Subject: Vertical carousel for small parts

We sell storage equipment from a catalogue to maintenance workshops, hospital stores and spare-parts counters. Customers who have run out of floor ask for a vertical carousel: a closed cabinet in which carriers travel round a loop, so that the one you key in comes to a counter. Please design one. We expect to sell 120 a year and need a works cost near EUR 22,000.

It must store 2,000 kg, with up to 200 kg on any one carrier. It should hold at least 160 of our bins, 288 x 350 mm, half of them 110 mm high and half 195 mm, with some places over for cartons of 260 x 320 x 165 mm. People load carelessly, so it must run with 600 kg more on one side of the loop than on the other. Any carrier should arrive within 20 seconds.

The space is at most 3.8 m wide, 1.9 m deep with the counter, and 4.5 m high. The floor takes 5 t for the loaded machine. Everything has to come in through a door 2 m wide and 2.5 m high. The supply is three-phase, 200 V, 20 A, and the machine may draw 2.8 kW.

The counter should be no higher than 900 mm and carry 800 N anywhere, because people lean on it. The opening must lock shut by hand after hours. While it is open, reaching in must stop the machine, with the safety distance of ISO 13855. In a power cut one person must be able to bring a carrier round with no more than 80 N of hand force.

It stands indoors in dry rooms and works one shift. One service visit a year should do, with every adjustment reached from the floor.

---

**What the loads ask**

Payload and carrier limit give ten carriers: 2,000 / 200. The 600 kg imbalance is 5.9 kN on the loop. I estimate 100 kg for an empty carrier with its suspension, so five full ones on one side put 5 x 300 x 9.81 / 2 = 7.4 kN into each of two chains. I design for 9 kN, because goods gather at one end.

**Ten carriers with two levels**

Nine bins in a row, at 295 mm pitch, fit a carrier 2,728 mm long. Two levels on ten carriers make 180 places: 160 for bins and 20 for cartons. Eight carriers would hold 144 bins. Twelve would raise the 4.0 m cabinet by one carrier pitch, 610 mm, to 4.6 m, which is too high. Twenty single-level carriers would double the arms, pins and rollers, and the cost aim rules that out.

The lower level has 192 mm between its front lip and the shelf, enough for low bins and cartons. Tall bins go above. A carrier is 540 mm high and 400 mm deep.

**Getting round the turn without touching**

The simple layout hangs each carrier on the chain itself. With 32-tooth wheels of 194 mm pitch radius and one carrier at the top, the next would be 499 mm lower and 194 mm to the side, so the two would collide. Larger wheels cure that, but torque grows with their radius.

Instead, two 360 mm arms reach from chain pins one pitch apart to a common support pin, 192 mm outside the chain. With one carrier at the top, the next is 608 mm lower, which leaves 68 mm between them. Half a turn of the wheel moves the loop by exactly one carrier.

The arms also push the chain sideways. A full carrier beside an empty one leaves about 0.3 kN at their common pin, so steel guides back the chain rollers between the wheels.

**Keeping carriers level**

A carrier that hung freely, with its goods 60 mm off centre, would tilt by more than 10 degrees and strike the door guides 15 mm in front. So each support pin carries a plate with two acetal rollers, 160 mm apart, in a track. The same off-centre load is 118 N m, or 0.74 kN on a roller. Only the lower roller runs through the curves. The left track is offset to the front and the right one to the rear, so one end holds the carrier while the other passes its dead point.

**Chains and shafts**

Size 120 chain breaks at 125 kN, nearly 14 times the 9 kN load. Size 80, at about 56 kN, would leave a factor of 6, too little for a load above people's hands.

The head wheels idle on fixed spindles. The lower wheels share one shaft, so a single motor keeps both ends in step. Its middle is an 80 x 12 mm tube. If half the imbalance passes through it, it twists 0.37 degrees, and the far end lags by 1.3 mm. Spherical roller bearings let the two take-ups differ slightly. Each take-up plate carries the lower bearing and the lower curve together, and a jack screw moves it 50 mm.

**Drive in the base**

The imbalance needs 5,886 N x 0.1944 m = 1,144 N m. With friction and ramp I allow 1,530 N m. A 2.2 kW motor gives about 2,150 N m (14.6 x 58 x 2.8 x 0.91) through a 58:1 gearbox and a 2.8:1 duplex chain. A gearbox directly on the shaft would have to carry all of that; the chain stage lets a smaller catalogue unit do it, and puts it near the floor.

At 53 degrees a second a carrier takes 3.4 s, and the farthest is five steps away. The spring brake holds about 4,500 N m (28 x 58 x 2.8).

The driven spindle is 42CrMo4. At the inverter's 3,200 N m peak its 60 mm section sees 75 MPa in torsion, and 58 MPa in bending from the drive chain's 19 kN, 65 mm outside the bearing.

**Frame and skin**

Two welded side frames of S235 tube and angle carry the tracks and wheels. Bolted crossbars join them, so the largest piece is 4.0 x 1.34 m and goes through the door on its side. The front must stay open, so tie rods brace the back. For a sideways force of 5% of the loaded weight, 2.1 kN, a rod at 55 degrees takes 3.7 kN, or 64 MPa in an M10 thread.

The skin is 1 mm DC01, with folded hats behind the long panels; the lower front panel is 1.5 mm and has no hat. A second millimetre over the sides, back and upper front, some 29 m², would add about 230 kg to the floor load.

**Counter and opening**

The lowest carrier passes 187 mm above the floor, and the first stop above the turn has its tray at 796 mm. The counter is therefore at 800 mm. Its crossbar has a third bolt at each end, 300 mm lower, against tipping.

Two door leaves balance each other over ropes, so each needs only 305 mm of travel. One tall leaf would need a counterweight. A cam lock hooks the leaves together. Hooked leaves alone could still be lifted as one while the ropes go slack, and after 305 mm would leave a gap of 258 mm above the counter. So a steel sleeve is bolted across each door guide where the leaves meet, and stops the lower leaf's sliders at the closed height. A 14 mm light curtain looks through slots in the jambs.

**Processes for 120 machines**

This volume does not pay for press dies for the large sheets. Plates and most sheet parts are laser cut and folded; panels too long for the laser's table are punched. Spindles and hubs are turned. Corner trim, header bar and door guide are extrusions, because one die gives section and screw port or channel together. Three simple ABS moulds make the covers, and one of them serves both counter brackets. Chains, chain wheels, bearings, gearmotor, slides and electrics are bought, except for two circuit boards.

**Wiring**

Nothing on the carriers needs a cable. The control box sits behind the lower front panel. Cables run from it to the motor, up the right jamb to the switches, and through the header crossbar to the keypad. The curtain opens the inverter's safe-torque-off inputs and releases the brake to its springs.

**Assembly and service**

Each loop is built on its side frame. The right side is stood up, the middle shaft is fitted, and the left side is pushed on to it. Then come crossbars, drive, carriers, counter, door, header, controls and skin. Each carrier drops on to its two hub flanges and rests there while its screws go in.

The three lowest panels on each side, up to 1,550 mm, come off by face screws and open the way to take-ups, idler and drive chain. The main bearings are sealed.

**Check against the brief**

- Capacity: met for places, 180. Ten carriers take 200 kg each, shared between their two levels. Strength of trays and shelves is not shown; it must be worked out, also with all 200 kg on one level, and sag is to be tested.
- Imbalance of 600 kg: met for torque, 1,530 of 2,150 N m; the gearbox maker must still confirm its shaft for the drive chain's pull of 9 kN, and 19 kN at the inverter's peak. Five full carriers facing five empty ones need 1,907 N m before friction, so loading must be spread.
- Call time: met, 17 s plus ramps, about 18 s.
- Size: met, 3.41 m over the main switch, 1.69 m deep (1.86 m with the tray out), 4.0 m high.
- Door: met, 1.34 m across the side frames.
- Floor load: 2,350 kg empty and 4,350 kg loaded, by estimate; to be weighed.
- Supply: met by calculation. 1,530 N m at 0.93 rad/s is 1.4 kW, about 2 kW from the mains where 2.8 is allowed, and 10 A of the 20 even at a power factor of 0.6.
- Counter height: met, 800 mm.
- Leaning: to be tested. At mid-length the rim tube alone, over 3.1 m, would see about 180 MPa. At the front corners only the 2 mm top joins the rim to the frame below, so strength there must be worked out before release, and the counter arms, which run 2 mm inside the rim's two sides, welded to it if the top would yield. Strength there and sag at mid-length then both need a test.
- Locking: met. The hook keeps the two leaves from parting, and the ropes keep them from sinking together. The sleeves let the lower leaf rise only 0.5 mm past its closed height, where its foot is 47 mm below the counter's top.
- ISO 13855: missed. The curtain stands 63 mm before the carriers, and the standard asks at least 100 mm before stopping time raises it. I kept the carriers close to shorten the reach, which is still 834 mm from counter edge to carrier back. Before sale the curtain must move forward out of the jambs and over the counter, as far as the measured stopping time asks, with screens that keep hands from passing round its ends or over its top. The model still has the curtain in the jambs, without these screens.
- Power cut: 81 turns a carrier at about 66 N, calculated; to be tested. The other hand holds the brake lever, and the motor's maker must still state its pull, which may not pass 80 N either.
- Service: take-ups and idler are adjusted from the floor, through the sides. A space 3.8 m wide leaves only 0.4 m there, both sides together, so the buyer must still say whether the sides can be kept free. The chain guides' upper bolts are 3.0 m up, and resetting them would need a ladder. So each guide, once set in the works, is drilled through with its brackets and held by four 6 mm spring pins, and nothing up there is left to adjust. If one pin took the whole 0.3 kN push, it would press on the 5 mm bracket with 10 MPa. An endurance run must still show that the guides wear little enough to stay as they are set. The yearly interval is to be tested. The side service panels are fixed guards without switches, so the main switch must be locked off first.
- Cost: not costed; parts and hours must be priced against the EUR 22,000. One motor, two-level carriers, catalogue drive parts, folded sheet and the shared mould serve it.

design.py (build123d, millimetres) builds the pieces and their assembly, and ends with product, the parts list, where each made piece names the folder of its shop programs. Part 1 of 4:

FILE: design.py
"""Ten two-level carriers on two endless chains, in a closed cabinet with a counter."""

from contextlib import contextmanager
from functools import cache
from math import acos, atan2, cos, degrees, hypot, pi, radians, sin, sqrt, tan

from build123d import *


# Cabinet. x runs along the front from the middle, y back from the front skin, z up from the floor.
WIDTH, DEPTH, HEIGHT = 3320, 1340, 4000
TRIM_R, TRIM_WALL, TRIM_PORT, TRIM_FOOT = 85, 2.5, 72, 35
SKIRT, PANEL_H, END_PANEL_H, SEAM = 100, 500, 450, 1
SKIN, END_FLANGE, EDGE_FLANGE, EDGE_SETBACK = 1, 35, 15, 22
SKIN_BEND = 4  # the inside radius of the long folds, which open the seams a little
EDGE_BREAK = 0.3  # cut edges that the operator's hand meets are brushed before coating
HAT_LEN, HAT_D, HAT_CROWN, HAT_FOOT = 2980, 22, 80, 18  # a stiffener in each long panel
SERVICE_PANELS, BOSS_D, BOSS_THREAD = 3, 25, 16  # the three lowest side panels are screwed through their faces
MID, FACE_X = DEPTH / 2, WIDTH / 2 - TRIM_R
SEAMS = [SKIRT, *range(SKIRT + END_PANEL_H, HEIGHT, PANEL_H), HEIGHT]
OPENING_X, COUNTER_Z, LINTEL_Z = 1360, 800, 1450
LOWER_PANEL_TOP, LOWER_SCREW_Z, LOWER_SCREW_X = 745, 733, (-1400, -500, 500, 1400)
LOWER_T, LOWER_FOOT, PEG_Y, LOWER_NOTCH_Z, LOWER_HANDLE = 1.5, 26.5, 19, 538, (450, 680)
HANDLE_PITCH, HANDLE_H, HANDLE_D = 96, 35, 10
JAMB_SCREW_Z, JAMB_DEPTH = (900, 1400), 41
SWITCH_X, SWITCH_Z = 1475, (1360, 1285, 1215)
CURTAIN_H, CURTAIN_W, CURTAIN_D, CURTAIN_SLOT, CURTAIN_LUG, CURTAIN_PLUG = 600, 15, 32, 10, (39, 225), 255  # light curtain
CURTAIN_BAR_W, CURTAIN_BAR_T, CURTAIN_BAR_Y, CURTAIN_SCREW_Z = 50, 12, 8, (820, 900, 1290)
CURTAIN_Y, CURTAIN_Z = CURTAIN_BAR_Y + (CURTAIN_BAR_T + CURTAIN_W) / 2, COUNTER_Z + 5 + CURTAIN_H / 2
MAIN_X, MAIN_Y, MAIN_Z, MAIN_SWITCH = 1610, 160, 690, (90, 200, 110)  # the main switch stands out through the left side
MAIN_SCREW, MAIN_GLAND, MAIN_PLATE_T = 110, (27, 16), 6
ROOF_W, ROOF_SCREW_X, ROOF_SCREW_Y = 1038, 400, 27

# Counter, brackets and tray
RIM_D, RIM_WALL, RIM_X, RIM_Y, RIM_BEND = 50, 2, 1563, -325, 100
TOP_T, TOP_INSET, TOP_BACK = 2, 10, 41
ARM_X, ARM_T, ARM_LEN, COVER_SCREW_Y, COVER_SCREW_Z = 1526, 10, 236, (-50, -190), 732
RIB_W, RIB_H, RIB_WALL, RIB_Y = 20, 40, 2, (-90, -220)
COVER_W, COVER_WALL, COVER_R, COVER_CENTRE, COVER_EDGE = 44, 3, 410, (-70, 200), 12
TRAY_W, TRAY_D, TRAY_H, TRAY_T, TRAY_Z, TRAY_Y, TRAY_LIP = 446, 300, 55, 1.5, 680, -170, 18
SLIDE_W, SLIDE_H, SLIDE_LEN, SLIDE_Z, SLIDE_SCREW, TRAY_TRAVEL = 12.7, 27, 270, 716, 100, 200
HANGER_T, HANGER_LOW = 3, 700

# Header and keypad
HEADER_Z, HEADER_H, HEADER_D, HEADER_R, HEADER_WALL, HEADER_X, CAP_LEN = 1500, 100, 50, 22, 2.5, 1430, 110
HEADER_SCREW_X, CAP_SCREW_X, UNDER_SCREW_Y, LEAD_X, HEADER_RIB = (-1250, -450, 450, 1250), 1417, 15, 70, 8
CLIP_X, CLIP_W, CLIP_H, CLIP_D, CLIP_T, CLIP_SCREW_Y, CLIP_SCREW_Z = 200, 24, 123, 19, 3, 15, 13  # the keypad's brackets
KEYPAD_W, KEYPAD_H, KEYPAD_D, KEYPAD_R, KEYPAD_Z, KEYPAD_WALL = 560, 132, 85, 45, 1506, 3
DRAFT, COVER_DRAFT, CAP_SPIGOT = 0.6, 1.1, 25
SHUT_OFF, NOTCH_DRAFT = 5, 3  # the lean of a moulding's open end, and of the keypad's notches, where the mould's halves meet
NOTCH_CHAMFER = 1  # blunts the keypad's wall where a notch runs out through a round corner
HEADER_SCREW_HOLE = 6.6  # wide for M5, since the outer screws lie 2500 apart
WINDOW_X, WINDOW_W, WINDOW_H, WINDOW_R, WINDOW_T = -130, 230, 92, 36, 3
DISPLAY_BOARD, DISPLAY_HOLES, DISPLAY_BEZEL, DISPLAY_VIEW, DISPLAY_Z = (190, 54), (183, 47), (170, 42, 9), (150, 32), 70.5  # standard 40 x 4 module
KEY_W, KEY_H, KEY_PITCH = 15, 12, 20
KEY_ROWS = [(40, 36, 1), (125, 36, 6), (185, 6, 3), (30, -12, 5), (30, -32, 5), (165, -30, 4)]  # first key and count
KEYS = [(x + KEY_PITCH * i, y) for x, y, count in KEY_ROWS for i in range(count)]
BOARD_T, BOARD_Z = 1.6, 72
KEY_BOARD_X, KEY_BOARD_W, KEY_BOARD_H = 130, 240, 104
KEY_BOARD_HOLES = [(16, 12), (16, -45), (84, 4), (100, 44), (140, -10), (136, -44), (243, 20), (243, -13)]
KEY_PLUGS = ((LEAD_X, HEADER_Z - KEYPAD_Z), (30, 23))  # to the controller, and to the display
LAMP_LEN, LAMP_X, LAMP_Y, LAMP_SIDE, LAMP_SCREW = 1000, 830, 27, 20, 490

# Frame
POST_LEG, POST_T, POST_FOOT = 80, 6, 20
FRAME_X, HEEL_Y = FACE_X - SKIN - POST_T, TRIM_R + SKIN + POST_T
SKIN_SCREW_OUT, SKIN_SCREW_IN, BAR_BOLT_OUT, BAR_BOLT_GAP, COUNTER_DROP = 20, 150, 55, 30, 300
FRAME_W, FRAME_H, MAST_WALL, PLATE_T = 60, 80, 4, 10
BASE_Z, TOP_Z, MAST_Y, FOOT_Y, SOLE_T = 80, 3940, 230, (-540, -230, 230, 540), 16
SILL_GAP = 5  # between the sill and the lowest side panel, too narrow for a finger
RIVET_NUT = {4: (6, 10), 5: (7, 11)}  # hole and length by thread
BAR_W, BAR_H, BAR_WALL, BAR_Y, PLINTH_Y = 40, 80, 3, 21, 29
PLINTH_Z, BRACE_Z, COUNTER_BAR_Z = 60, 2000, COUNTER_Z - TOP_T - BAR_H / 2
BAR_X = FRAME_X - PLATE_T
BAR_LEVELS = (PLINTH_Z, COUNTER_BAR_Z, HEADER_Z, BRACE_Z, TOP_Z)
TRACK_BAR_Z, TRACK_BAR_LEN = (1290, 1900, 2600), 1250
TIE_D, TIE_THREAD, TIE_ANGLE, TIE_X, LUG_T, LUG_W, LUG_SEAT, LUG_ROOM = 10, 60, 55, 1420, 20, 20, 50, 18
TIE_SPAN = (BRACE_Z - PLINTH_Z - BAR_H - 2 * LUG_SEAT * cos(radians(TIE_ANGLE))) / sin(radians(TIE_ANGLE))
TIE_LEN = round(TIE_SPAN) + 28

# Load chains, size 120 (ISO 606 24A): 16 links a carrier on 32 teeth, so half a turn is one carrier
LINK, LINKS_A_CARRIER, CARRIERS, LOAD_TEETH, LOAD_ROLLER = 38.1, 16, 10, 32, 22.23
LOAD_WHEEL_T = 25
PITCH = LINK * LINKS_A_CARRIER
WHEEL_R = LINK / 2 / sin(pi / LOAD_TEETH)
RUN = (CARRIERS // 2 - 1) * PITCH
CHAIN_X, SHAFT_Z = 1442, 880
HEAD_Z, LOOP_Z = SHAFT_Z + RUN, SHAFT_Z + RUN / 2
WHEEL_BORE, FLANGE_D, FLANGE_PCD, FLANGE_BOLTS = 130, 195, 165, 7

# Carrier and its suspension
CARRIER_D, CARRIER_TOP, CARRIER_FLOOR, SHELF_RISE, LIP_H = 400, 150, -390, 257, 65
CARRIER_T, SHELF_T, END_T, HEM, CARRIER_BEND = 1.5, 1.2, 4, 15, 4
ARM, BAR_T, BAR_ENDS, TRUNNION, BUSH_D, PIN_D = 360, 6, (18, 28), 12, 32, 25
CHEEK, BAR_PLAY, PLAY = 27.8, 0.25, 0.05
BUSH_HALF = CHEEK + 2 * BAR_T + 3 * BAR_PLAY
HUB_X, HUB_SIDE, HUB_T, HUB_SCREWS, HUB_D, CROSS_X = OPENING_X + END_T, 120, 8, 94, 40, 1386
SADDLE_W, SADDLE_H, SADDLE_GRIP, SADDLE_PLAY = 150, 40, 20, 0.25
GUIDE_X, GUIDE_T, ROLLER_OFF, ROLLER_DROP = 1489, 8, 110, 160
ROLLER_D, ROLLER_W, ROLLER_X, AXLE_D = 50, 24, (1512, 1540), 12  # on bearing 6201, 12 x 32 x 10
ROLLER_BORE, ROLLER_SEAT = 31.92, (-5, 5.1)
TRACK_IN, TRACK_OUT, RAIL_W, RAIL_T, LEG, FINGER = 25.5, 26.5, 25, 20, 50, 54
TRACK_T, TRACK_DEEP, TRACK_FOOT, WALL_FINGER = 4, 56, 40, 230
FINGER_BAR_W, FINGER_BAR_H, FINGER_BAR_LEN = 16, 10, 130
TRACK_LOW = SHAFT_Z + PITCH / 2 - ROLLER_DROP + LEG + 1
TRACK_LEN = RUN - PITCH - 2 * LEG - 1
COLUMN_Y = WHEEL_R + sqrt(ARM**2 - (PITCH / 2) ** 2)
SHOE_Z, SHOE_LEN, SHOE_T, SHOE_IN, SHOE_SCREW, SHOE_BRACKET_W, SHOE_BRACKET_T = (*TRACK_BAR_Z, 3010), 2080, 20, 100, (115, 25), 310, 5
SHOE_W, SHOE_EAR, SHOE_RAMP, SHOE_HOLE = 45, 80, (8, 40), 10  # the holes are wide for M8, since the brackets are welded on
SHOE_PIN = (6, 24)  # spring pins; guide and bracket are drilled together once the guide is set
HOME_OFF = 90  # the first carrier's reflector, behind its pivot
BIN_W, BIN_D, BIN_H, BIN_PITCH, BINS = 288, 350, (110, 195), 295, 9

# Spindles and take-up: the head wheels on ball bearings 6310, 50 x 110 x 27; the shaft on sealed spherical roller bearings, 60 x 110 x 34
JOURNAL, BEARING_D, BEARING_W, COLLAR_D, RING_T, RING_GROOVE = 50, 110, 27, 60, 4, 114  # ring DIN 472
SHAFT_JOURNAL, SHAFT_BEARING_W, ABUTMENT_D, HUB_SEAT, HUB_OUTSIDE, SHOULDER_D = 60, 34, 69, 70, 120, 80
SPINDLE_X, SHOULDER_X, BEARING_X = CHAIN_X - BEARING_W, (1505, 1515), 1522
SHRINK, JOURNAL_PRESS = 0.08, 0.02  # interference of a drive hub, H7/u6, and of a shaft bearing, m6
WHEEL_SEAT = SHAFT_JOURNAL - 0.04  # h8, so that the bearing passes
KEY_B, KEY_T, KEY_LEN, KEY_SINK, KEY_PROUD = 20, 12, 80, 7.5, 4.9  # two keys DIN 6885 time each drive hub
KEY_Z = (SHOULDER_X[0] - SPINDLE_X) / 2
HOUSING_X, HOUSING_D, HOUSING_FLANGE, HOUSING_PCD, HOUSING_SPIGOT = 1513, 135, 190, 162, 120
TUBE_D, TUBE_WALL, TUBE_FLANGE_T, TUBE_SOCKET, PILOT_D, PILOT_H = 80, 12, 16, 12, 130, 6
COUPLING_X, CAP_WASHER_D, CAP_WASHER_T, END_HOLE = 1395, 68, 12, 30
CLAMP_Y, CLAMP_Z, TAKE_UP, JACK_Z, JACK_LUG_Z, JACK_BAR_T = 350, (730, 980), 50, 1150, 1070, 25

# Drive: 2.2 kW, 58:1, then a duplex chain of size 80 (ISO 606 16A-2)
DRIVE_LINK, DRIVE_LINKS, DRIVE_ROLLER, DRIVE_ROWS, DRIVE_TOOTH_W, DRIVE_PIN = 25.4, 82, 15.88, 29.29, 15, (7.94, 62.7)  # the joining link is 5.4 longer, outward
PINION_TEETH, DRIVE_TEETH, IDLER_TEETH = 15, 42, 12
DRIVE_X, DRIVE_HUB_W, GEAR_Z, GEAR_SHAFT, GEAR_BOLTS, GEAR_W = 1604, 56, 213, 40, (210, 120), 180
IDLER_Y, IDLER_Z, IDLER_W, IDLER_SLOT, MOTOR_D = 130, 580, 46, (25, 133), 178  # the slot takes up two links
WHEEL_LOCKING, PINION_LOCKING = (90, 50, 8), (65, 45, 6)  # locking assemblies: outside, length, screw size
LOCK_OUT_R, LOCK_OUT_D = 120, 21  # an M20 bolt through drive sprocket and take-up plate holds the loop while the drive is off
WINDING_HEX, CRANK_R, CRANK_LEN, CRANK_D, CRANK_AT, CRANK_CLIP_X = 17, 125, 180, 14, (-900, 36, 124), (60, 150)

# Door: two leaves that balance each other
LEAF_X, LEAF_H, LEAF_T, LEAF_Y, LEAF_OPEN_Z = 1380, 352, 20, 46, 1410
DOOR_TRAVEL = (LEAF_OPEN_Z - COUNTER_Z) / 2
SLIDER_W, SLIDER_SCREW, ROPE_GROOVE, DOOR_RAIL, DOOR_RAIL_LEN = 20, 120, (12, 7), (40, 15, 1.5), (2690, 2560)
DOOR_HANDLE = (200, 10)  # near the middle, where a pull cannot rack the leaf
LOCK_RISE, LOCK_D, LOCK_FLATS, LOCK_PLUG, LOCK_SQUARE, LOCK_DEEP = 30, 19, 16, 12, 6, 11.5  # cam lock
HOOK_T, HOOK_W, HOOK_R, HOOK_ANGLE = 2, 14, (36, 44), 28
DOOR_GUIDE_Z, DOOR_GUIDE_LEN, DOOR_GUIDE_X, DOOR_SCREW_X = (COUNTER_BAR_Z + HEADER_Z) / 2, 1460, 1362, 1420
PULLEY_X, PULLEY_RISE, PULLEY_R, ROPE_D, SLEEVE_D, BUFFER_X, BUFFER_D = 1377, 715, 19.5, 2, 10, 1374, 24
BUFFER_Z = LEAF_OPEN_Z + LEAF_H + BUFFER_D / 2, COUNTER_Z - LEAF_H - BUFFER_D / 2
DOOR_STOP_X, DOOR_STOP_Z = 1387, COUNTER_Z + DOOR_TRAVEL  # a sleeve where the leaves meet keeps the lower one from being lifted

# Control box. Places in it are measured from the middle of its back wall, to the right and up.
BOX_W, BOX_H, BOX_D, BOX_T, BOX_X, BOX_Y = 900, 225, 139, 1.5, 650, 170
BOX_Z = SKIRT + BOX_H / 2
LID_SCREW, LID_FLANGE = 70, 22
BOX_ARM, BOX_ARM_X, BOX_ARM_END, BOX_BOLT_Y, BOND_Y = 20, (-380, 380), 210, (65, 150), 195
CPU_W, CPU_H, CPU_X, STANDOFF = 160, 100, -340, 10
CPU_HOLES = [(x, y) for x in (-75, -25, 25, 75) for y in (-45, 45)]
DIN_X, DIN_LEN, DIN_SCREW = -10, 440, 210  # top-hat rail IEC 60715, 35 x 7.5
INVERTER_X, INVERTER, INVERTER_HOLES = 290, (108, 128, 135), (96, 116)
RESISTOR_Y, RESISTOR, RESISTOR_SCREW = 385, (210, 70, 70), 116  # on the right sill, outside the carriers' path
LANE, LANE_OUT, EARTH_STUD = 85, (30, 66, 102), (-240, -60)
RIGHT_GLANDS = [(0, LANE_OUT[0]), (0, LANE_OUT[1]), *((k * LANE, out) for k in (-1, 1) for out in LANE_OUT)]
LEFT_GLANDS = [*((-LANE, out) for out in LANE_OUT), (LANE, LANE_OUT[0]), (LANE, LANE_OUT[1])]
BREAKER_X, CONTROL_X, SUPPLY_X, TERMINALS_X, RELAY_X, CONTACTOR_X = -185, -137, -95, -38, (8, 32), (70, 117, 164)
CPU_PLUG_X, CPU_PLUG_Y = (-48, 0, 48), 42
JUNCTION_X, JUNCTION_SCREW, ACCESS_X, ACCESS_Y, INLET_X, LEAD_HOLE_X, BUSHING_D = 1497, 42, -300, 36, 1250, (LEAD_X, 1520), 16

ON = (Align.CENTER, Align.CENTER, Align.MIN)
CUT = Mode.SUBTRACT


# Geometry of the loop
def chain_point(steps):
    """Where a chain pin is, as (y, z), so many carrier pitches past the foot of the front strand."""
    half, along = divmod(steps % CARRIERS * PITCH, RUN + PITCH)
    turn = max(along - RUN, 0) / PITCH * pi
    y, z = -WHEEL_R * cos(turn), min(along, RUN) - RUN / 2 + WHEEL_R * sin(turn)
    way = -1 if half else 1
    return Vector(MID + way * y, SHAFT_Z + RUN / 2 + way * z)


def pivot_point(steps):
    """The support pin of the carrier whose two arms start at this chain pin and the next."""
    a, b = chain_point(steps), chain_point(steps + 1)
    chord = b - a
    return (a + b) / 2 + Vector(-chord.Y, chord.X).normalized() * sqrt(ARM**2 - chord.length**2 / 4)


def curve_points(offset, way=1):
    """The support pin's path round a sprocket, about its axis and offset outward; way -1 is the lower turn."""
    points = []
    for i in range(49):
        steps = CARRIERS // 2 - 2 + i / 24
        along = (pivot_point(steps + 1e-5) - pivot_point(steps - 1e-5)).normalized()
        p = pivot_point(steps) + Vector(-along.Y, along.X) * offset
        points.append((p.X - MID, way * (p.Y - HEAD_Z)))
    return points


def pitch_radius(link, teeth):
    return link / 2 / sin(pi / teeth)


def drive_chain_pins():
    """The pins of the drive chain, about the drive shaft: it wraps wheel and pinion, and the idler presses on it from outside."""
    wheels = [(Vector(y, z - SHAFT_Z), pitch_radius(DRIVE_LINK, teeth)) for y, z, teeth in ((0, SHAFT_Z, DRIVE_TEETH), (0, GEAR_Z, PINION_TEETH), (IDLER_Y, IDLER_Z, -IDLER_TEETH))]
    spans = [atan2((b - a).Y, (b - a).X) - acos((r - s) / (b - a).length) for (a, r), (b, s) in zip(wheels, wheels[1:] + wheels[:1])]
    edges = []
    for k, (centre, r) in enumerate(wheels):
        start, wrap = spans[k - 1], (spans[k] - spans[k - 1]) % (2 * pi) - 2 * pi * (r < 0)
        edges.append(Edge.make_three_point_arc(*(centre + polar(r, degrees(start + wrap * f)) for f in (0, 0.5, 1))))
        after, s = wheels[(k + 1) % 3]
        edges.append(Edge.make_line(edges[-1] @ 1, after + polar(s, degrees(spans[k]))))
    path = Wire(edges)
    return [path @ (k / DRIVE_LINKS) for k in range(DRIVE_LINKS)], wheels


def skin_screws(low, high):
    """Heights of the screws in the end flanges of the panel between two seams."""
    return [low + SKIN_SCREW_IN, high - SKIN_SCREW_IN]


# Sketches that several pieces use
def polar(r, angle):
    return Vector(r * cos(radians(angle)), r * sin(radians(angle)))


def bolt_circle(d, count, start=90):
    return [tuple(polar(d / 2, start + 360 * k / count))[:2] for k in range(count)]


def grid(w, h):
    return [(x * w / 2, y * h / 2) for x in (-1, 1) for y in (-1, 1)]


def holes(plane, d, points=((0, 0),)):
    with BuildSketch(plane) as s:
        with Locations(*points):
            Circle(d / 2)
    return s.sketch


def block(plane, x0, y0, x1, y1, r=0):
    with BuildSketch(plane) as s:
        with Locations(((x0 + x1) / 2, (y0 + y1) / 2)):
            RectangleRounded(abs(x1 - x0), abs(y1 - y0), r) if r else Rectangle(abs(x1 - x0), abs(y1 - y0))
    return s.sketch


def outline(plane, points):
    with BuildSketch(plane) as s:
        with BuildLine():
            Polyline(*points, close=True)
        make_face()
    return s.sketch


def box_section(plane, w, h, wall):
    with BuildSketch(plane) as s:
        RectangleRounded(w, h, 2 * wall)
        RectangleRounded(w - 2 * wall, h - 2 * wall, wall, mode=CUT)
    return s.sketch


def folded(plane, points, t, r=None):
    """The section of a folded sheet that lies to the left of the points; the inside radius is r, or one thickness."""
    p, r = [Vector(q) for q in points], r or t
    ways = [(b - a).normalized() for a, b in zip(p, p[1:])]
    left = [Vector(-w.Y, w.X) for w in ways]
    other = [p[0] + left[0] * t, *(q + (a + b) * (t / (1 + a.dot(b))) for q, a, b in zip(p[1:], left, left[1:])), p[-1] + left[-1] * t]
    turns_left = [a.cross(b).Z > 0 for a, b in zip(ways, ways[1:])]
    with BuildSketch(plane) as s:
        with BuildLine():
            FilletPolyline(*p, radius=[r + t if k else r for k in turns_left])
            FilletPolyline(*other, radius=[r if k else r + t for k in turns_left])
            Line(p[0], other[0])
            Line(p[-1], other[-1])
        make_face()
    return s.sketch


def trough(plane, width, depth, t, r=None):
    return folded(plane, [(-width / 2, depth), (-width / 2, 0), (width / 2, 0), (width / 2, depth)], t, r)


def cut_edges(sheet, t, longer=0):
    """Both edges of each straight cut through a sheet of thickness t, if the cut is longer than stated."""
    across = lambda edge: abs(edge.length - t) < 0.001
    cuts = [face for face in sheet.faces().filter_by(GeomType.PLANE) if face.edges().filter_by(across) and face.area > longer * t]
    return [edge for face in cuts for edge in face.edges() if not across(edge)]


def eyes(*circles):
    """A plate drawn taut round circles (x, y, r), which are listed anticlockwise."""
    c = [(Vector(x, y), r) for x, y, r in circles]
    spans = [degrees(atan2((b - a).Y, (b - a).X) - acos((r - s) / (b - a).length)) for (a, r), (b, s) in zip(c, c[1:] + c[:1])]
    with BuildSketch() as sketch:
        with BuildLine():
            for k, (centre, r) in enumerate(c):
                after, s = c[(k + 1) % len(c)]
                CenterArc(centre, r, spans[k - 1], (spans[k] - spans[k - 1]) % 360)
                Line(centre + polar(r, spans[k]), after + polar(s, spans[k]))
        make_face()
    return sketch.sketch


def curve_band(inner, outer, way=1):
    """The strip between two offsets of the turn, with straight legs; without an inner one, all that lies within."""
    foot = -way * (PITCH / 2 + LEG)
    with BuildSketch() as s:
        for offset, mode in ((outer, Mode.ADD), (inner, CUT))[: 1 + (inner is not None)]:
            p = curve_points(offset, way)
            with BuildLine():
                for k in range(0, len(p) - 2, 2):
                    ThreePointArc(*p[k : k + 3])
                Polyline(p[-1], (p[-1][0], foot), (p[0][0], foot), p[0])
            make_face(mode=mode)
    return s.sketch


def teeth(plane, link, count, roller):
    """A sprocket's outline, with a roller seat on the x axis."""
    r, seat = pitch_radius(link, count), roller * 0.505
    tip = link * (0.3 + 0.5 / tan(pi / count))
    with BuildSketch(plane) as s:
        Circle(tip)
        with BuildSketch(mode=Mode.PRIVATE) as gap:
            with BuildLine():
                root = CenterArc((r, 0), seat, 115, 130)
                Polyline(root @ 1, root @ 1 + (root % 1) * link * 0.6, root @ 0 - (root % 0) * link * 0.6, root @ 0)
            make_face()
        with PolarLocations(0, count):
            add(gap.sketch, mode=CUT)
    return s.sketch


def link_plates(plane, pins, height):
    """Waisted chain plates, one over each pair of pins."""
    with BuildSketch(mode=Mode.PRIVATE) as plate:
        half = max((b - a).length for a, b in pins) / 2
        with BuildLine():
            ends = [CenterArc((x, 0), height / 2, start, 220) for x, start in ((half, -110), (-half, 70))]
            TangentArc(ends[0] @ 1, ends[1] @ 0, tangent=ends[0] % 1)
            TangentArc(ends[1] @ 1, ends[0] @ 0, tangent=ends[1] % 1)
        make_face()
    return [plane.location * Location((a + b) / 2, degrees(atan2((b - a).Y, (b - a).X))) * plate.sketch.face() for a, b in pins]


def lathe_profile(*points):
    """Half a section (r, z) about the z axis; a third number chamfers that corner."""
    p, corners = [Vector(q[:2]) for q in points], []
    for k, q in enumerate(points):
        corners += [p[k] + (n - p[k]).normalized() * q[2] for n in (p[k - 1], p[(k + 1) % len(p)])] if len(q) > 2 else [p[k]]
    return outline(Plane.XZ, corners)


def level(z):
    return Plane.XY.offset(z)


# Frame
def skin_screw_heights():
    return sorted({z for low, high in zip(SEAMS, SEAMS[1:]) for z in skin_screws(low, high)})


def bar_bolts(z):
    """A crossbar's bolts, up from its middle. The counter's third takes the moment of a load on its edge."""
    return [BAR_BOLT_GAP / 2, -BAR_BOLT_GAP / 2] + [-COUNTER_DROP] * (z == COUNTER_BAR_Z)


def make_corner_post():
    """An angle with its heel on the z axis. Both legs are drilled alike, so that it serves every corner."""
    with BuildPart() as p:
        extrude(outline(level(POST_FOOT), [(0, 0), (POST_LEG, 0), (POST_LEG, POST_T), (POST_T, POST_T), (POST_T, POST_LEG), (0, POST_LEG)]), HEIGHT - POST_FOOT)
        for plane in (Plane.XZ, Plane.YZ):
            extrude(holes(plane, 5, [(HEEL_Y - SKIN_SCREW_OUT, z) for z in skin_screw_heights()]), POST_T, both=True, mode=CUT)
            extrude(holes(plane, 11, [(HEEL_Y - BAR_BOLT_OUT, z + dz) for z in BAR_LEVELS for dz in bar_bolts(z)]), POST_T, both=True, mode=CUT)
    return p.part


def make_post_plate():
    """Closes a corner trim at its foot and its head."""
    with BuildPart() as p:
        with BuildSketch():
            Circle(TRIM_R)
            with Locations((-SKIN, -SKIN)):
                Rectangle(2 * TRIM_R, 2 * TRIM_R, align=Align.MIN, mode=Mode.INTERSECT)
        extrude(amount=PLATE_T)
        extrude(holes(Plane.XY, 6.6, [polar(TRIM_PORT, 45)]), PLATE_T, mode=CUT)
    return p.part


def make_frame_rail():
    with BuildPart() as p:
        extrude(box_section(Plane.YZ, FRAME_W, FRAME_H, BAR_WALL), MID - HEEL_Y, both=True)
        extrude(holes(Plane.XY, 18, [(y, 0) for y in FOOT_Y]), -FRAME_H, mode=CUT)
        extrude(holes(Plane.XZ, 5, [(RESISTOR_Y + k * RESISTOR_SCREW, 0) for k in (-1, 1)]), -FRAME_W, mode=CUT)
    return p.part


def make_mast():
    with BuildPart() as p:
        extrude(box_section(Plane.XY, FRAME_W, FRAME_H, MAST_WALL), TOP_Z - BASE_Z - FRAME_H)
    return p.part


def make_panel_boss():
    """Reaches from a mast to the back of a service panel."""
    length = WIDTH / 2 - SKIN - FRAME_X - FRAME_W
    with BuildPart() as p:
        Cylinder(BOSS_D / 2, length, align=ON)
        extrude(holes(level(length), 5), -BOSS_THREAD, mode=CUT)
    return p.part


def make_switch_plate():
    """Welded by its edge to the left front post; the origin is the main switch's."""
    with BuildPart() as p:
        extrude(block(Plane.XY, -MAIN_SWITCH[0] / 2 - 7, -MAIN_SCREW - 15, MAIN_Y - HEEL_Y, MAIN_SCREW + 15), -MAIN_PLATE_T)
        extrude(holes(Plane.XY, 5, [(0, k * MAIN_SCREW) for k in (-1, 1)]), -MAIN_PLATE_T, mode=CUT)
    return p.part


def make_sole_bar():
    with BuildPart() as p:
        Box(2 * FOOT_Y[-1] + 60, FRAME_W - 10, SOLE_T, align=ON)
        extrude(holes(Plane.XY, 16, [(y, 0) for y in FOOT_Y]), SOLE_T, mode=CUT)
    return p.part


def make_track_bar():
    with BuildPart() as p:
        Box(TRACK_BAR_LEN, FRAME_H, PLATE_T, align=ON)
        extrude(holes(Plane.XY, 12, [(COLUMN_Y - HOME_OFF, 0)]), PLATE_T, mode=CUT)  # M12 x 1 for the reference switch
    return p.part


def make_straight_rail():
    """The inner angle of a track. It is deep for both rollers, and shallow at its ends, where the upper roller leaves
    and a finger laps the curve. The rollers run on x = 0."""
    shallow, finger, half = RAIL_T + 11, RAIL_T + 1, TRACK_LEN / 2
    leave = half - (SHAFT_Z + PITCH / 2 - TRACK_LOW)
    with BuildPart() as p:
        extrude(folded(Plane.XZ, [(0, TRACK_DEEP), (0, 0), (TRACK_FOOT, 0)], TRACK_T), half + FINGER, both=True)
        for k in (-1, 1):
            extrude(outline(Plane.YZ, [(k * y, z) for y, z in ((half + FINGER, shallow), (leave + 40, shallow), (leave, shallow + 3), (leave - 40, TRACK_DEEP), (half + FINGER, TRACK_DEEP))]), TRACK_FOOT, both=True, mode=CUT)
            extrude(block(Plane.YZ, k * half, 0, k * (half + FINGER), finger), TRACK_FOOT, both=True, mode=CUT)
    return p.part


def track_wall(up):
    """The outer angle of a track, deep from end to end. Its upper finger, toward y = up, lies on the head curve
    and backs the upper roller against the arms' pull until the carrier turns. The rollers run on x = 0."""
    half = TRACK_LEN / 2
    with BuildPart() as p:
        extrude(folded(Plane.XZ.offset(up * (half + FINGER)), [(0, TRACK_DEEP), (0, 0), (TRACK_FOOT, 0)], TRACK_T), FINGER + TRACK_LEN + WALL_FINGER, dir=(0, up, 0))
        for way, length, notch in ((up, WALL_FINGER, RAIL_T), (-up, FINGER, RAIL_T + 1)):
            extrude(block(Plane.YZ, way * half, 0, way * (half + length), notch), TRACK_FOOT, both=True, mode=CUT)
    return p.part


def make_right_track_wall():
    return track_wall(1)


def make_left_track_wall():
    return track_wall(-1)


def make_finger_bar():
    """Backs the lower finger of a track's angle, which alone guides the roller where the take-up has opened the track."""
    with BuildPart() as p:
        Box(FINGER_BAR_W, FINGER_BAR_LEN, FINGER_BAR_H, align=(Align.MIN, Align.CENTER, Align.MIN))
    return p.part


def make_inner_rail():
    with BuildPart() as p:
        extrude(curve_band(-TRACK_IN - RAIL_W, -TRACK_IN), RAIL_T)
    return p.part


def make_outer_rail():
    with BuildPart() as p:
        extrude(curve_band(TRACK_OUT, TRACK_OUT + RAIL_W), RAIL_T)
    return p.part


def make_head_plate():
    """Backs the upper curve and holds the head spindle. Its origin is the curve's."""
    with BuildPart() as p:
        extrude(curve_band(None, TRACK_OUT + RAIL_W + 10), PLATE_T)
        extrude(holes(Plane.XY, COLLAR_D + 0.3, [(-ROLLER_OFF, ROLLER_DROP)]), PLATE_T, mode=CUT)
        extrude(block(Plane.XY, -ROLLER_OFF - 150, -320, -ROLLER_OFF + 150, -220, 30), PLATE_T, mode=CUT)
        extrude(block(Plane.XY, -ROLLER_OFF - 150, -80, -ROLLER_OFF + 150, 40, 30), PLATE_T, mode=CUT)
    return p.part


def make_spindle_plate():
    with BuildPart() as p:
        extrude(block(Plane.XY, -MAST_Y - 20, -70, MAST_Y + 20, 70, 10), PLATE_T)
        extrude(holes(Plane.XY, COLLAR_D + 0.3), PLATE_T, mode=CUT)
    return p.part


def make_take_up_plate():
    """Carries the lower bearing and the lower curve, so that both move together. Its origin is the curve's."""
    shaft_x, low = -ROLLER_OFF, SHAFT_Z - ROLLER_DROP
    with BuildPart() as p:
        extrude(curve_band(None, TRACK_OUT + RAIL_W + 8, -1), PLATE_T)
        extrude(block(Plane.XY, shaft_x - CLAMP_Y - 30, CLAMP_Z[0] - 40 - low, 0, PITCH / 2 + LEG), PLATE_T)
        extrude(block(Plane.XY, shaft_x - 60, 0, shaft_x + 60, JACK_LUG_Z + 35 - low, 10), PLATE_T)
        extrude(holes(Plane.XY, HOUSING_SPIGOT + 0.4, [(shaft_x, ROLLER_DROP)]), PLATE_T, mode=CUT)
        extrude(holes(Plane.XY, 10, [(shaft_x + x, ROLLER_DROP + y) for x, y in bolt_circle(HOUSING_PCD, 4, 45)]), PLATE_T, mode=CUT)
        extrude(holes(Plane.XY, 17.5, [(shaft_x + k * CLAMP_Y, z - low) for k in (-1, 1) for z in CLAMP_Z]), PLATE_T, mode=CUT)
        extrude(holes(Plane.XY, LOCK_OUT_D, [(shaft_x, ROLLER_DROP - LOCK_OUT_R)]), PLATE_T, mode=CUT)
        with BuildSketch():
            with Locations((shaft_x + sum(IDLER_SLOT) / 2, IDLER_Z - low)):
                SlotCenterToCenter(IDLER_SLOT[1] - IDLER_SLOT[0], 21)
        extrude(amount=PLATE_T, mode=CUT)
    return p.part


def make_clamp_plate():
    """Welded to a mast; its origin lies between the two clamp bolts."""
    half, inner = (CLAMP_Z[1] - CLAMP_Z[0]) / 2, MAST_Y + FRAME_H / 2 - CLAMP_Y
    with BuildPart() as p:
        extrude(block(Plane.XY, inner, -half - TAKE_UP - 35, 30, half + 35), PLATE_T)
        with BuildSketch():
            with Locations((0, half - TAKE_UP / 2), (0, -half - TAKE_UP / 2)):
                SlotCenterToCenter(TAKE_UP, 17.5, rotation=90)
        extrude(amount=PLATE_T, mode=CUT)
    return p.part


def make_jack_bar():
    with BuildPart() as p:
        Box(2 * MAST_Y - FRAME_H, 50, JACK_BAR_T, align=ON)
        Cylinder(8, JACK_BAR_T, align=ON, mode=CUT)
    return p.part


def make_jack_lug():
    with BuildPart() as p:
        Box(80, 50, 20, align=ON)
    return p.part


def make_motor_plate():
    with BuildPart() as p:
        extrude(block(Plane.XY, -MAST_Y - 20, BASE_Z - GEAR_Z, MAST_Y + 20, 84, 10), PLATE_T)
        extrude(holes(Plane.XY, 70.4), PLATE_T, mode=CUT)  # centres the gearbox's spigot
        extrude(holes(Plane.XY, 13.5, grid(*GEAR_BOLTS)), PLATE_T, mode=CUT)
    return p.part


def make_guide_bracket():
    with BuildPart() as p:
        extrude(trough(Plane.XZ, SHOE_BRACKET_W, BAR_X - CHAIN_X - SHOE_T / 2, SHOE_BRACKET_T), 36, both=True)
        extrude(holes(Plane.XY, 9, grid(2 * SHOE_SCREW[0], 2 * SHOE_SCREW[1])), SHOE_BRACKET_T, mode=CUT)
        extrude(holes(Plane.XY, SHOE_PIN[0], [(k * SHOE_SCREW[0], 0) for k in (-1, 1)]), SHOE_BRACKET_T, mode=CUT)
    return p.part


def make_chain_guide():
    """Runs between the chain's inner plates, against its rollers, from sprocket to sprocket: it takes the push of each carrier's lower arm.
    An ear lies on each bracket. Its origin is the middle of the loop."""
    face, half, (drop, ramp) = round(WHEEL_R - LOAD_ROLLER / 2 - 0.2), SHOE_LEN / 2, SHOE_RAMP
    back, ears = face - SHOE_W, [z - LOOP_Z for z in SHOE_Z]
    with BuildPart() as p:
        with BuildSketch() as plate:
            add(outline(Plane.XY, [(back, -half), (face - drop, -half), (face, ramp - half), (face, half - ramp), (face - drop, half), (back, half)]))
            with Locations(*[(SHOE_IN, y) for y in ears]):
                Rectangle(back - SHOE_IN, SHOE_EAR, align=(Align.MIN, Align.CENTER))
            fillet(plate.vertices().group_by(Axis.X)[1].sort_by(Axis.Y)[1:-1], SHOE_T / 2)
        extrude(amount=SHOE_T / 2, both=True)
        extrude(holes(Plane.XY, SHOE_HOLE, [(SHOE_SCREW[0], y + k * SHOE_SCREW[1]) for y in ears for k in (-1, 1)]), SHOE_T, both=True, mode=CUT)
        extrude(holes(Plane.XY, SHOE_PIN[0], [(SHOE_SCREW[0], y) for y in ears]), SHOE_T, both=True, mode=CUT)
    return p.part


def crossbar(above=(), below=(), front=(), rear=()):
    """A box tube along x, with holes (d, x, across) in each of its four walls."""
    with BuildPart() as p:
        extrude(box_section(Plane.YZ, BAR_W, BAR_H, BAR_WALL), BAR_X, both=True)
        for wall, plane, way in ((above, Plane.XY, 1), (below, Plane.XY, -1), (front, Plane.XZ, 1), (rear, Plane.XZ, -1)):
            for d, x, across in wall:
                extrude(holes(plane, d, [(x, across)]), way * BAR_H, mode=CUT)
    return p.part


def make_top_crossbar():
    return crossbar(above=[(RIVET_NUT[5][0], k * ROOF_W + x, ROOF_SCREW_Y - BAR_Y) for k in (-1, 0, 1) for x in (-ROOF_SCREW_X, ROOF_SCREW_X)])


def make_rear_crossbar():
    return crossbar(front=[(BUSHING_D, INLET_X, 0)], rear=[(BUSHING_D, INLET_X, 0)])


def plinth_nuts():
    """Four for the lower panel's pegs, two for the access switch, two for the crank's clips."""
    return [(x, PEG_Y) for x in LOWER_SCREW_X] + [(ACCESS_X + x, ACCESS_Y) for x in (-20, 20)] + [(CRANK_AT[0] + x, CRANK_AT[1]) for x in CRANK_CLIP_X]


def lamp_screws():
    return [s * LAMP_X + k * LAMP_SCREW for s in (1, -1) for k in (-1, 1)]


def make_plinth():
    return crossbar(above=[(RIVET_NUT[4][0], x, y - PLINTH_Y) for x, y in plinth_nuts()])


def make_box_arm():
    """Welded behind the plinth; x is measured back from the front skin."""
    with BuildPart() as p:
        extrude(block(Plane.XY, PLINTH_Y + BAR_W / 2, -BOX_ARM / 2, BOX_ARM_END, BOX_ARM / 2), -BOX_ARM)
        extrude(holes(Plane.XY, 6, [(y, 0) for y in (*BOX_BOLT_Y, BOND_Y)]), -BOX_ARM, mode=CUT)
    return p.part


def make_counter_crossbar():
    small, large = RIVET_NUT[4][0], RIVET_NUT[5][0]
    return crossbar(front=[(large, x, LOWER_SCREW_Z - COUNTER_BAR_Z) for x in LOWER_SCREW_X], rear=[(large, k * DOOR_SCREW_X, 0) for k in (-1, 1)] + [(small, JUNCTION_X + k * JUNCTION_SCREW, 0) for k in (-1, 1)])


def make_header_crossbar():
    screws, access = ([(d, x, 0) for x in HEADER_SCREW_X] for d in (HEADER_SCREW_HOLE, 13))
    return crossbar(below=[(RIVET_NUT[4][0], x, LAMP_Y - BAR_Y) for x in lamp_screws()], front=screws + [(BUSHING_D, LEAD_HOLE_X[0], 0)], rear=access + [(RIVET_NUT[5][0], k * DOOR_SCREW_X, 0) for k in (-1, 1)] + [(BUSHING_D, LEAD_HOLE_X[1], 0)])


def end_plate(bolts):
    """x is measured back from the front skin."""
    with BuildPart() as p:
        extrude(block(Plane.XY, SKIN, min(bolts) - 31, HEEL_Y - 2, max(bolts) + 31, 3), PLATE_T)
        extrude(holes(Plane.XY, 10, [(BAR_BOLT_OUT, z) for z in bolts]), PLATE_T, mode=CUT)
    return p.part


def make_crossbar_plate():
    return end_plate(bar_bolts(HEADER_Z))


def make_counter_plate():
    return end_plate(bar_bolts(COUNTER_BAR_Z))


def make_tie_lug():
    """An arch that is welded down by both feet, so that it makes a triangle with its crossbar. The rod lies in the slot
    along y, and its nut bears on y = 0."""
    slope, back = tan(radians(TIE_ANGLE)), -LUG_ROOM - LUG_T
    feet = [(x, (x - LUG_SEAT) / slope) for x in (back, -LUG_ROOM, LUG_SEAT, LUG_SEAT + LUG_T * slope)]
    with BuildPart() as p:
        with BuildSketch() as arch:
            Polygon(*feet[:2], (-LUG_ROOM, 0), *feet[2:], (back, LUG_T), align=None)
            for corner_point, r in (((-LUG_ROOM, 0), 8), ((back, LUG_T), LUG_T)):
                fillet(arch.vertices().sort_by_distance(corner_point)[0], r)
        extrude(amount=LUG_W)
        extrude(block(level(LUG_W), -TIE_D / 2 - 0.5, 0, TIE_D / 2 + 0.5, LUG_T), -(LUG_W + TIE_D + 1) / 2, mode=CUT)
    return p.part


def make_tie_rod():
    with BuildPart() as p:
        revolve(lathe_profile((0, 0), (TIE_D / 2, 0, 0.5), (TIE_D / 2, TIE_LEN, 0.5), (0, TIE_LEN)))
    return p.part


# Skin
def panel(length, height, screws=(), foot=EDGE_FLANGE):
    """A shallow pan, its face on z = 0. The end flanges are screwed to the corner posts, behind the trims."""
    x, y, bend = length / 2, height / 2, SKIN_BEND + SKIN
    with BuildPart() as p:
        extrude(block(Plane.XY, bend - x, bend - y, x - bend, y - bend), SKIN)
        extrude(folded(Plane.YZ, [(-y, foot), (-y, 0), (y, 0), (y, EDGE_FLANGE)], SKIN, SKIN_BEND), x - EDGE_SETBACK, both=True)
        extrude(trough(Plane.XZ, length, END_FLANGE, SKIN, SKIN_BEND), y - PLATE_T - 2, both=True)
        if screws:
            extrude(holes(Plane.YZ, 5.5, [(z, SKIN_SCREW_OUT) for z in screws]), x, both=True, mode=CUT)
    return p.part


def skin_panel(length, height):
    return panel(length, height - SEAM, screws=skin_screws(-height / 2, height / 2))


def make_long_panel():
    return skin_panel(2 * FACE_X, PANEL_H)


def make_long_end_panel():
    return skin_panel(2 * FACE_X, END_PANEL_H)


def make_side_panel():
    return skin_panel(DEPTH - 2 * TRIM_R, PANEL_H)


def make_side_end_panel():
    return skin_panel(DEPTH - 2 * TRIM_R, END_PANEL_H)


def service_screws(height):
    return grid(2 * MAST_Y, height - 2 * SKIN_SCREW_IN)


def removable_panel(height, foot=EDGE_FLANGE):
    """Held by four screws in its face, it draws out between the trims: the way to drive chain, idler and take-ups."""
    with BuildPart() as p:
        add(panel(DEPTH - 2 * TRIM_R, height - SEAM, foot=foot))
        extrude(holes(Plane.XY, 6.6, service_screws(height)), SKIN, mode=CUT)
    return p.part


def make_service_panel():
    return removable_panel(PANEL_H)


def make_service_end_panel():
    """Its lower flange reaches to the sill, and closes the way to the drive chain from below."""
    return removable_panel(END_PANEL_H, WIDTH / 2 - FRAME_X - FRAME_W - SILL_GAP)


def make_switch_panel():
    """A service panel that comes off over the main switch."""
    with BuildPart() as p:
        add(removable_panel(PANEL_H))
        with BuildSketch():
            with Locations((MAIN_Y - MID, MAIN_Z - (SEAMS[1] + SEAMS[2]) / 2)):
                RectangleRounded(MAIN_SWITCH[0] + 4, MAIN_SWITCH[1] + 4, 8)
        extrude(amount=SKIN, mode=CUT)
    return p.part


def make_panel_stiffener():
    """A top hat, spot welded by its feet."""
    crown, top = HAT_CROWN / 2 - SKIN, HAT_D - SKIN
    foot = HAT_CROWN / 2 + HAT_FOOT
    with BuildPart() as p:
        extrude(folded(Plane.YZ, [(-foot, 0), (-crown, 0), (-crown, top), (crown, top), (crown, 0), (foot, 0)], SKIN, SKIN_BEND), HAT_LEN / 2, both=True)
    return p.part


def make_header_panel():
    middle = (LINTEL_Z + SEAMS[4]) / 2
    with BuildPart() as p:
        add(panel(2 * FACE_X, SEAMS[4] - LINTEL_Z - SEAM, screws=[z - middle for z in skin_screws(*SEAMS[3:5])]))
        extrude(holes(Plane.XY, HEADER_SCREW_HOLE, [(x, HEADER_Z - middle) for x in HEADER_SCREW_X]), SKIN, mode=CUT)
        extrude(holes(Plane.XY, 20, [(-LEAD_HOLE_X[0], HEADER_Z - middle)]), SKIN, mode=CUT)
    return p.part


def handle_screws(x, y):
    """Those of a pair of handles."""
    return [(s * x + k * HANDLE_PITCH / 2, y) for s in (1, -1) for k in (-1, 1)]


def make_lower_panel(brushed=True):
    """The way to control box and motor. Its foot drops over four pegs on the plinth, its four screws and two handles hide
    under the counter, and its notches pass the bracket covers."""
    middle, half = (SKIRT + LOWER_PANEL_TOP) / 2, (LOWER_PANEL_TOP - SKIRT) / 2
    with BuildPart() as p:
        extrude(block(Plane.XY, -FACE_X, SKIN_BEND + LOWER_T - half, FACE_X, half), LOWER_T)
        extrude(folded(Plane.YZ, [(-half, LOWER_FOOT), (-half, 0), (half, 0)], LOWER_T, SKIN_BEND), FACE_X - EDGE_SETBACK, both=True)
        extrude(holes(Plane.XZ, 8, [(x, PEG_Y + LOWER_T - SKIN) for x in LOWER_SCREW_X]), half, mode=CUT)
        for k in (-1, 1):
            extrude(block(Plane.XY, k * (ARM_X - 5), LOWER_NOTCH_Z - middle, k * FACE_X, half), LOWER_T, mode=CUT)
        extrude(holes(Plane.XY, 5.5, [(x, LOWER_SCREW_Z - middle) for x in LOWER_SCREW_X]), LOWER_T, mode=CUT)
        extrude(holes(Plane.XY, 4.5, handle_screws(LOWER_HANDLE[0], LOWER_HANDLE[1] - middle)), LOWER_T, mode=CUT)
        if brushed:
            chamfer(cut_edges(p, LOWER_T, 2 * EDGE_SETBACK), EDGE_BREAK)
    return p.part


def jamb(up, brushed):
    """x runs inward from the corner trim; y runs up on the right jamb and down on the left."""
    width, middle, half = FACE_X - OPENING_X, (COUNTER_Z + LINTEL_Z) / 2, (LINTEL_Z - COUNTER_Z) / 2
    with BuildPart() as p:
        extrude(folded(Plane.XZ, [(0, END_FLANGE), (0, 0), (width, 0), (width, JAMB_DEPTH), (width - 14, JAMB_DEPTH)], SKIN), half, both=True)
        extrude(holes(Plane.YZ, 5.5, [(up * (z - middle), SKIN_SCREW_OUT) for z in JAMB_SCREW_Z]), SKIN, mode=CUT)
        with BuildSketch(Plane.YZ.offset(width)):
            with Locations((up * (CURTAIN_Z - middle), CURTAIN_Y)):
                Rectangle(CURTAIN_H - 4, CURTAIN_SLOT)
            with Locations(*[(up * (z - middle), CURTAIN_BAR_Y) for z in CURTAIN_SCREW_Z]):
                Circle(2.25)
        extrude(amount=-SKIN, mode=CUT)
        if up > 0:
            extrude(holes(Plane.XY, 22.5, [(FACE_X - SWITCH_X, z - middle) for z in SWITCH_Z]), SKIN, mode=CUT)  # IEC 60947-5-1, D22
        if brushed:
            chamfer(cut_edges(p, SKIN), EDGE_BREAK)
    return p.part


def make_right_jamb(brushed=True):
    return jamb(1, brushed)


def make_left_jamb(brushed=True):
    return jamb(-1, brushed)


def make_curtain_bar():
    """Lies against the inside of a jamb's reveal and carries one half of the light curtain. x points away from the opening."""
    with BuildPart() as p:
        Box(CURTAIN_BAR_W, CURTAIN_BAR_T, CURTAIN_H, align=(Align.MIN, Align.CENTER, Align.CENTER))
        extrude(holes(Plane.YZ, 4, [(0, z - CURTAIN_Z) for z in CURTAIN_SCREW_Z]), 14, mode=CUT)
        extrude(holes(Plane.XZ, 4, [(CURTAIN_LUG[0], k * CURTAIN_LUG[1]) for k in (-1, 1)]), CURTAIN_BAR_T, both=True, mode=CUT)
    return p.part


def make_roof_panel():
    with BuildPart() as p:
        extrude(block(Plane.XY, 1 + 2 * SKIN - ROOF_W / 2, 18 - MID, ROOF_W / 2 - 1 - 2 * SKIN, MID - 18), SKIN)
        extrude(trough(Plane.XZ, ROOF_W - 2, 20, SKIN), MID - 55, both=True)
        extrude(holes(Plane.XY, 5.5, grid(2 * ROOF_SCREW_X, DEPTH - 2 * ROOF_SCREW_Y)), SKIN, mode=CUT)
    return p.part


def make_corner_trim():
    length = HEIGHT - PLATE_T - TRIM_FOOT
    with BuildPart() as p:
        with BuildSketch():
            Circle(TRIM_R)
            Circle(TRIM_R - TRIM_WALL, mode=CUT)
            with Locations((0.3, 0.3)):
                Rectangle(TRIM_R, TRIM_R, align=Align.MIN, mode=Mode.INTERSECT)
            with Locations(polar(TRIM_PORT, 45)):
                Circle(5.5)
            with Locations(Location(polar(TRIM_R - 5, 45), 45)):
                Rectangle(7, 3)
            with Locations(polar(TRIM_PORT, 45)):
                Circle(2.5, mode=CUT)
        extrude(amount=length)
        for z, way in ((0, 1), (length, -1)):
            extrude(holes(level(z), 6, [polar(TRIM_PORT, 45)]), way * 20, mode=CUT)
    return p.part


# Counter and tray
def make_counter_top(brushed=True):
    x, y = RIM_X - TOP_INSET, RIM_Y + TOP_INSET
    with BuildPart() as p:
        with BuildSketch():
            with BuildLine():
                FilletPolyline((-x, TOP_BACK), (-x, y), (x, y), (x, TOP_BACK), radius=RIM_BEND - TOP_INSET)
                Line((-x, TOP_BACK), (x, TOP_BACK))
            make_face()
        extrude(amount=TOP_T)
        if brushed:
            chamfer(cut_edges(p, TOP_T), EDGE_BREAK)
    return p.part

def make_counter_rim():
    with BuildPart() as p:
        with BuildLine() as path:
            FilletPolyline((-RIM_X, 0), (-RIM_X, RIM_Y), (RIM_X, RIM_Y), (RIM_X, 0), radius=RIM_BEND)
        with BuildSketch(Plane.XZ):
            with Locations((-RIM_X, 0)):
                Circle(RIM_D / 2)
                Circle(RIM_D / 2 - RIM_WALL, mode=CUT)
        sweep(path=path.wire())
    return p.part


def make_counter_rib():
    with BuildPart() as p:
        extrude(box_section(Plane.YZ, RIB_W, RIB_H, RIB_WALL), ARM_X, both=True)
    return p.part


def make_counter_arm():
    """x is measured back from the front skin."""
    with BuildPart() as p:
        extrude(block(Plane.XY, SKIN - ARM_LEN, -BAR_H / 2, SKIN, BAR_H / 2), ARM_T / 2, both=True)
        extrude(holes(Plane.XY, 5, [(y, COVER_SCREW_Z - COUNTER_BAR_Z) for y in COVER_SCREW_Y]), ARM_T, both=True, mode=CUT)
    return p.part


def cover_body(inset=0):
    """The outside of a bracket cover, or with an inset the room in it. x runs forward from the front skin, y up from the rim."""
    half, lean = COVER_W / 2 - inset, COVER_R * tan(radians(COVER_DRAFT))
    with BuildPart() as p:
        with Locations(COVER_CENTRE):
            Cylinder(COVER_R - inset, 2 * COVER_W)
        extrude(outline(Plane.YZ, [(-2 * COVER_R, half - 2 * lean), (-2 * COVER_R, 2 * lean - half), (2 * COVER_R, -2 * lean - half), (2 * COVER_R, half + 2 * lean)]), 2 * COVER_R, both=True, mode=Mode.INTERSECT)
        fillet(p.edges().filter_by(GeomType.LINE, reverse=True), COVER_EDGE - inset)
        extrude(block(Plane.XY, 0.5 - inset, -COVER_R, COVER_R, inset - 1), COVER_W, both=True, mode=Mode.INTERSECT)
    return p.part


def bracket_cover(hand):
    """One moulding for both sides; the wall toward hand is drilled and lies on the arm."""
    with BuildPart() as p:
        add(cover_body())
        add(cover_body(COVER_WALL), mode=CUT)
        if hand:
            extrude(holes(Plane.XY, 5.8, [(-y, COVER_SCREW_Z - COUNTER_Z + RIM_D) for y in COVER_SCREW_Y]), hand * COVER_W, mode=CUT)
    return p.part


def make_right_bracket_cover():
    return bracket_cover(1)


def make_left_bracket_cover():
    return bracket_cover(-1)


def make_tray(brushed=True):
    with BuildPart() as p:
        for plane, width, height, length in ((Plane.XZ, TRAY_W, TRAY_H, TRAY_D), (Plane.YZ, TRAY_D, TRAY_LIP, TRAY_W)):
            with BuildPart() as walls:
                extrude(trough(plane, width, height, TRAY_T), length / 2 - 2 * TRAY_T, both=True)
                if brushed:
                    chamfer(cut_edges(walls, TRAY_T), EDGE_BREAK)
        extrude(holes(Plane.YZ, 4.5, [(k * SLIDE_SCREW, SLIDE_Z - TRAY_Z) for k in (-1, 1)]), TRAY_W, both=True, mode=CUT)
    return p.part


def make_tray_hanger():
    with BuildPart() as p:
        extrude(block(Plane.XY, -SLIDE_LEN / 2, HANGER_LOW - SLIDE_Z, SLIDE_LEN / 2, COUNTER_Z - TOP_T - RIB_H - SLIDE_Z, 3), HANGER_T / 2, both=True)
        extrude(holes(Plane.XY, 4.5, [(k * SLIDE_SCREW, 0) for k in (-1, 1)]), HANGER_T, both=True, mode=CUT)
    return p.part


# Header and keypad: z points forward from the front skin, y up
def header_section(x, inset=0, draft=0):
    half, lean = HEADER_H / 2 - inset, HEADER_D * tan(radians(draft))
    with BuildSketch(Plane.YZ.offset(x)) as s:
        Polygon((-half - lean, inset), (half + lean, inset), (half, HEADER_D - inset), (-half, HEADER_D - inset), align=None)
        fillet(s.vertices().group_by(Axis.Y)[-1], HEADER_R - inset)
    return s.sketch


def make_header_bar():
    with BuildPart() as p:
        extrude(header_section(0), HEADER_X, both=True)
        extrude(header_section(0, HEADER_WALL), HEADER_X, both=True, mode=CUT)
        extrude(block(Plane.YZ, -14, 0, 14, HEADER_RIB), HEADER_X, both=True)  # rib for the screws
        extrude(holes(Plane.XY, 5, [(x, 0) for x in HEADER_SCREW_X]), HEADER_RIB, mode=CUT)
        extrude(holes(Plane.XY, BUSHING_D, [(LEAD_HOLE_X[0], 0)]), HEADER_D, mode=CUT)
        extrude(holes(Plane.XZ, 3.2, [(k * CAP_SCREW_X, UNDER_SCREW_Y) for k in (-1, 1)]), HEADER_H, mode=CUT)
        extrude(holes(level(HEADER_D), 3.4, [(x, y + KEYPAD_Z - HEADER_Z) for x, y in grid(2 * CLIP_X, 2 * CLIP_SCREW_Y)]), -HEADER_WALL, mode=CUT)
    return p.part


def cap_body(inset=0):
    """The outside of a header cap with its spigot, or with an inset the room in it; the back is open."""
    step = HEADER_WALL + 0.2 + inset
    with BuildPart() as p:
        with BuildPart() as dome:
            extrude(block(Plane.XY, inset, inset - HEADER_H / 2, CAP_LEN - inset, HEADER_H / 2 - inset), HEADER_D - inset, taper=DRAFT)
            fillet(dome.edges().filter_by(lambda e: e.center().Z > 1 and e.center().X > 10), HEADER_R - inset)
        with BuildPart() as spigot:
            extrude(block(Plane.XY, -CAP_SPIGOT - inset, step - HEADER_H / 2, 10, HEADER_H / 2 - step), HEADER_D - step, taper=DRAFT)
            fillet(spigot.edges().group_by(Axis.Z)[-1].filter_by(Axis.X), HEADER_R - step)
        if not inset:
            split(bisect_by=Plane.YZ.offset(-CAP_SPIGOT).rotated((0, SHUT_OFF, 0)))
    return p.part


def make_header_cap(drilled=True):
    with BuildPart() as p:
        add(cap_body())
        with BuildPart(mode=CUT):
            add(cap_body(HEADER_WALL))
            with BuildSketch():
                with Locations(*[(CAP_SCREW_X - HEADER_X, k * (HEADER_H / 2 - 6.2)) for k in (-1, 1)]):
                    RectangleRounded(5.8, 6.5, 2)  # ribs for the screw
            extrude(amount=HEADER_D, taper=-DRAFT, mode=CUT)
        extrude(block(Plane.XY, -2 * CAP_SPIGOT, -HEADER_H, 0.03, HEADER_H), HEADER_WALL + 0.2, mode=CUT)
        if drilled:
            extrude(holes(Plane.XZ, 2.3, [(CAP_SCREW_X - HEADER_X, UNDER_SCREW_Y)]), HEADER_H, both=True, mode=CUT)
    return p.part


def display_bosses():
    return [(WINDOW_X + x, y) for x, y in grid(*DISPLAY_HOLES)]


def keypad_body(inset=0):
    """The outside of the keypad with the window's recess, or with an inset the room in it."""
    x, y, w, h = KEYPAD_W / 2 - inset, KEYPAD_H / 2 - inset, WINDOW_W / 2 + inset, WINDOW_H / 2 + inset
    with BuildPart() as p:
        extrude(block(Plane.XY, -x, -y, x, y, KEYPAD_R - inset), KEYPAD_D - inset, taper=2 * DRAFT)
        fillet(p.edges().group_by(Axis.Z)[-1], 8 - inset)
        extrude(block(level(KEYPAD_D - inset), WINDOW_X - w, -h, WINDOW_X + w, h, WINDOW_R + inset), 1 - WINDOW_T, mode=CUT)
    return p.part


def keypad_notch():
    """The way of the header bar through both ends of the keypad."""
    with BuildPart() as p:
        extrude(Pos(0, HEADER_Z - KEYPAD_Z) * header_section(0, -0.3, NOTCH_DRAFT), KEYPAD_W, both=True)
    return p.part


def notched_keypad_body():
    with BuildPart() as p:
        add(keypad_body())
        add(keypad_notch(), mode=CUT)
        chamfer(p.edges(Select.LAST).filter_by(lambda e: 1 < e.center().Z < HEADER_D + 1 and e.length < KEYPAD_H), NOTCH_CHAMFER)
    return p.part


def make_keypad_housing(drilled=True):
    wall = KEYPAD_D - KEYPAD_WALL + 0.5
    with BuildPart() as p:
        add(notched_keypad_body())
        add(keypad_body(KEYPAD_WALL), mode=CUT)
        extrude(block(level(BOARD_Z), WINDOW_X - DISPLAY_VIEW[0] / 2, -DISPLAY_VIEW[1] / 2, WINDOW_X + DISPLAY_VIEW[0] / 2, DISPLAY_VIEW[1] / 2, 3), KEYPAD_D, mode=CUT)
        with BuildSketch(level(BOARD_Z)):
            with Locations(*KEYS):
                RectangleRounded(KEY_W + 1, KEY_H + 1, 2.5)
        extrude(amount=KEYPAD_D, mode=CUT)
        for z, bosses in ((BOARD_Z, KEY_BOARD_HOLES), (DISPLAY_Z, display_bosses())):
            extrude(holes(level(z), 6, bosses), wall - z, taper=-DRAFT)
            extrude(holes(level(z), 2.3, bosses), 8.6, mode=CUT)
        if drilled:
            extrude(holes(Plane.XZ, 3.6, [(k * CLIP_X, HEADER_D + CLIP_SCREW_Z) for k in (-1, 1)]), KEYPAD_H, mode=CUT)
    return p.part


def make_keypad_bracket():
    """The housing slides over its legs, and two screws from below hold it."""
    with BuildPart() as p:
        extrude(trough(Plane.YZ, CLIP_H, CLIP_D, CLIP_T), CLIP_W / 2, both=True)
        extrude(holes(Plane.XY, 4.8, [(0, k * CLIP_SCREW_Y) for k in (-1, 1)]), CLIP_T, mode=CUT)
        extrude(holes(Plane.XZ, 3, [(0, CLIP_SCREW_Z)]), CLIP_H, both=True, mode=CUT)
    return p.part


def make_display_window():
    with BuildPart() as p:
        with BuildSketch():
            RectangleRounded(WINDOW_W - 0.6, WINDOW_H - 0.6, WINDOW_R)
        extrude(amount=WINDOW_T)
    return p.part
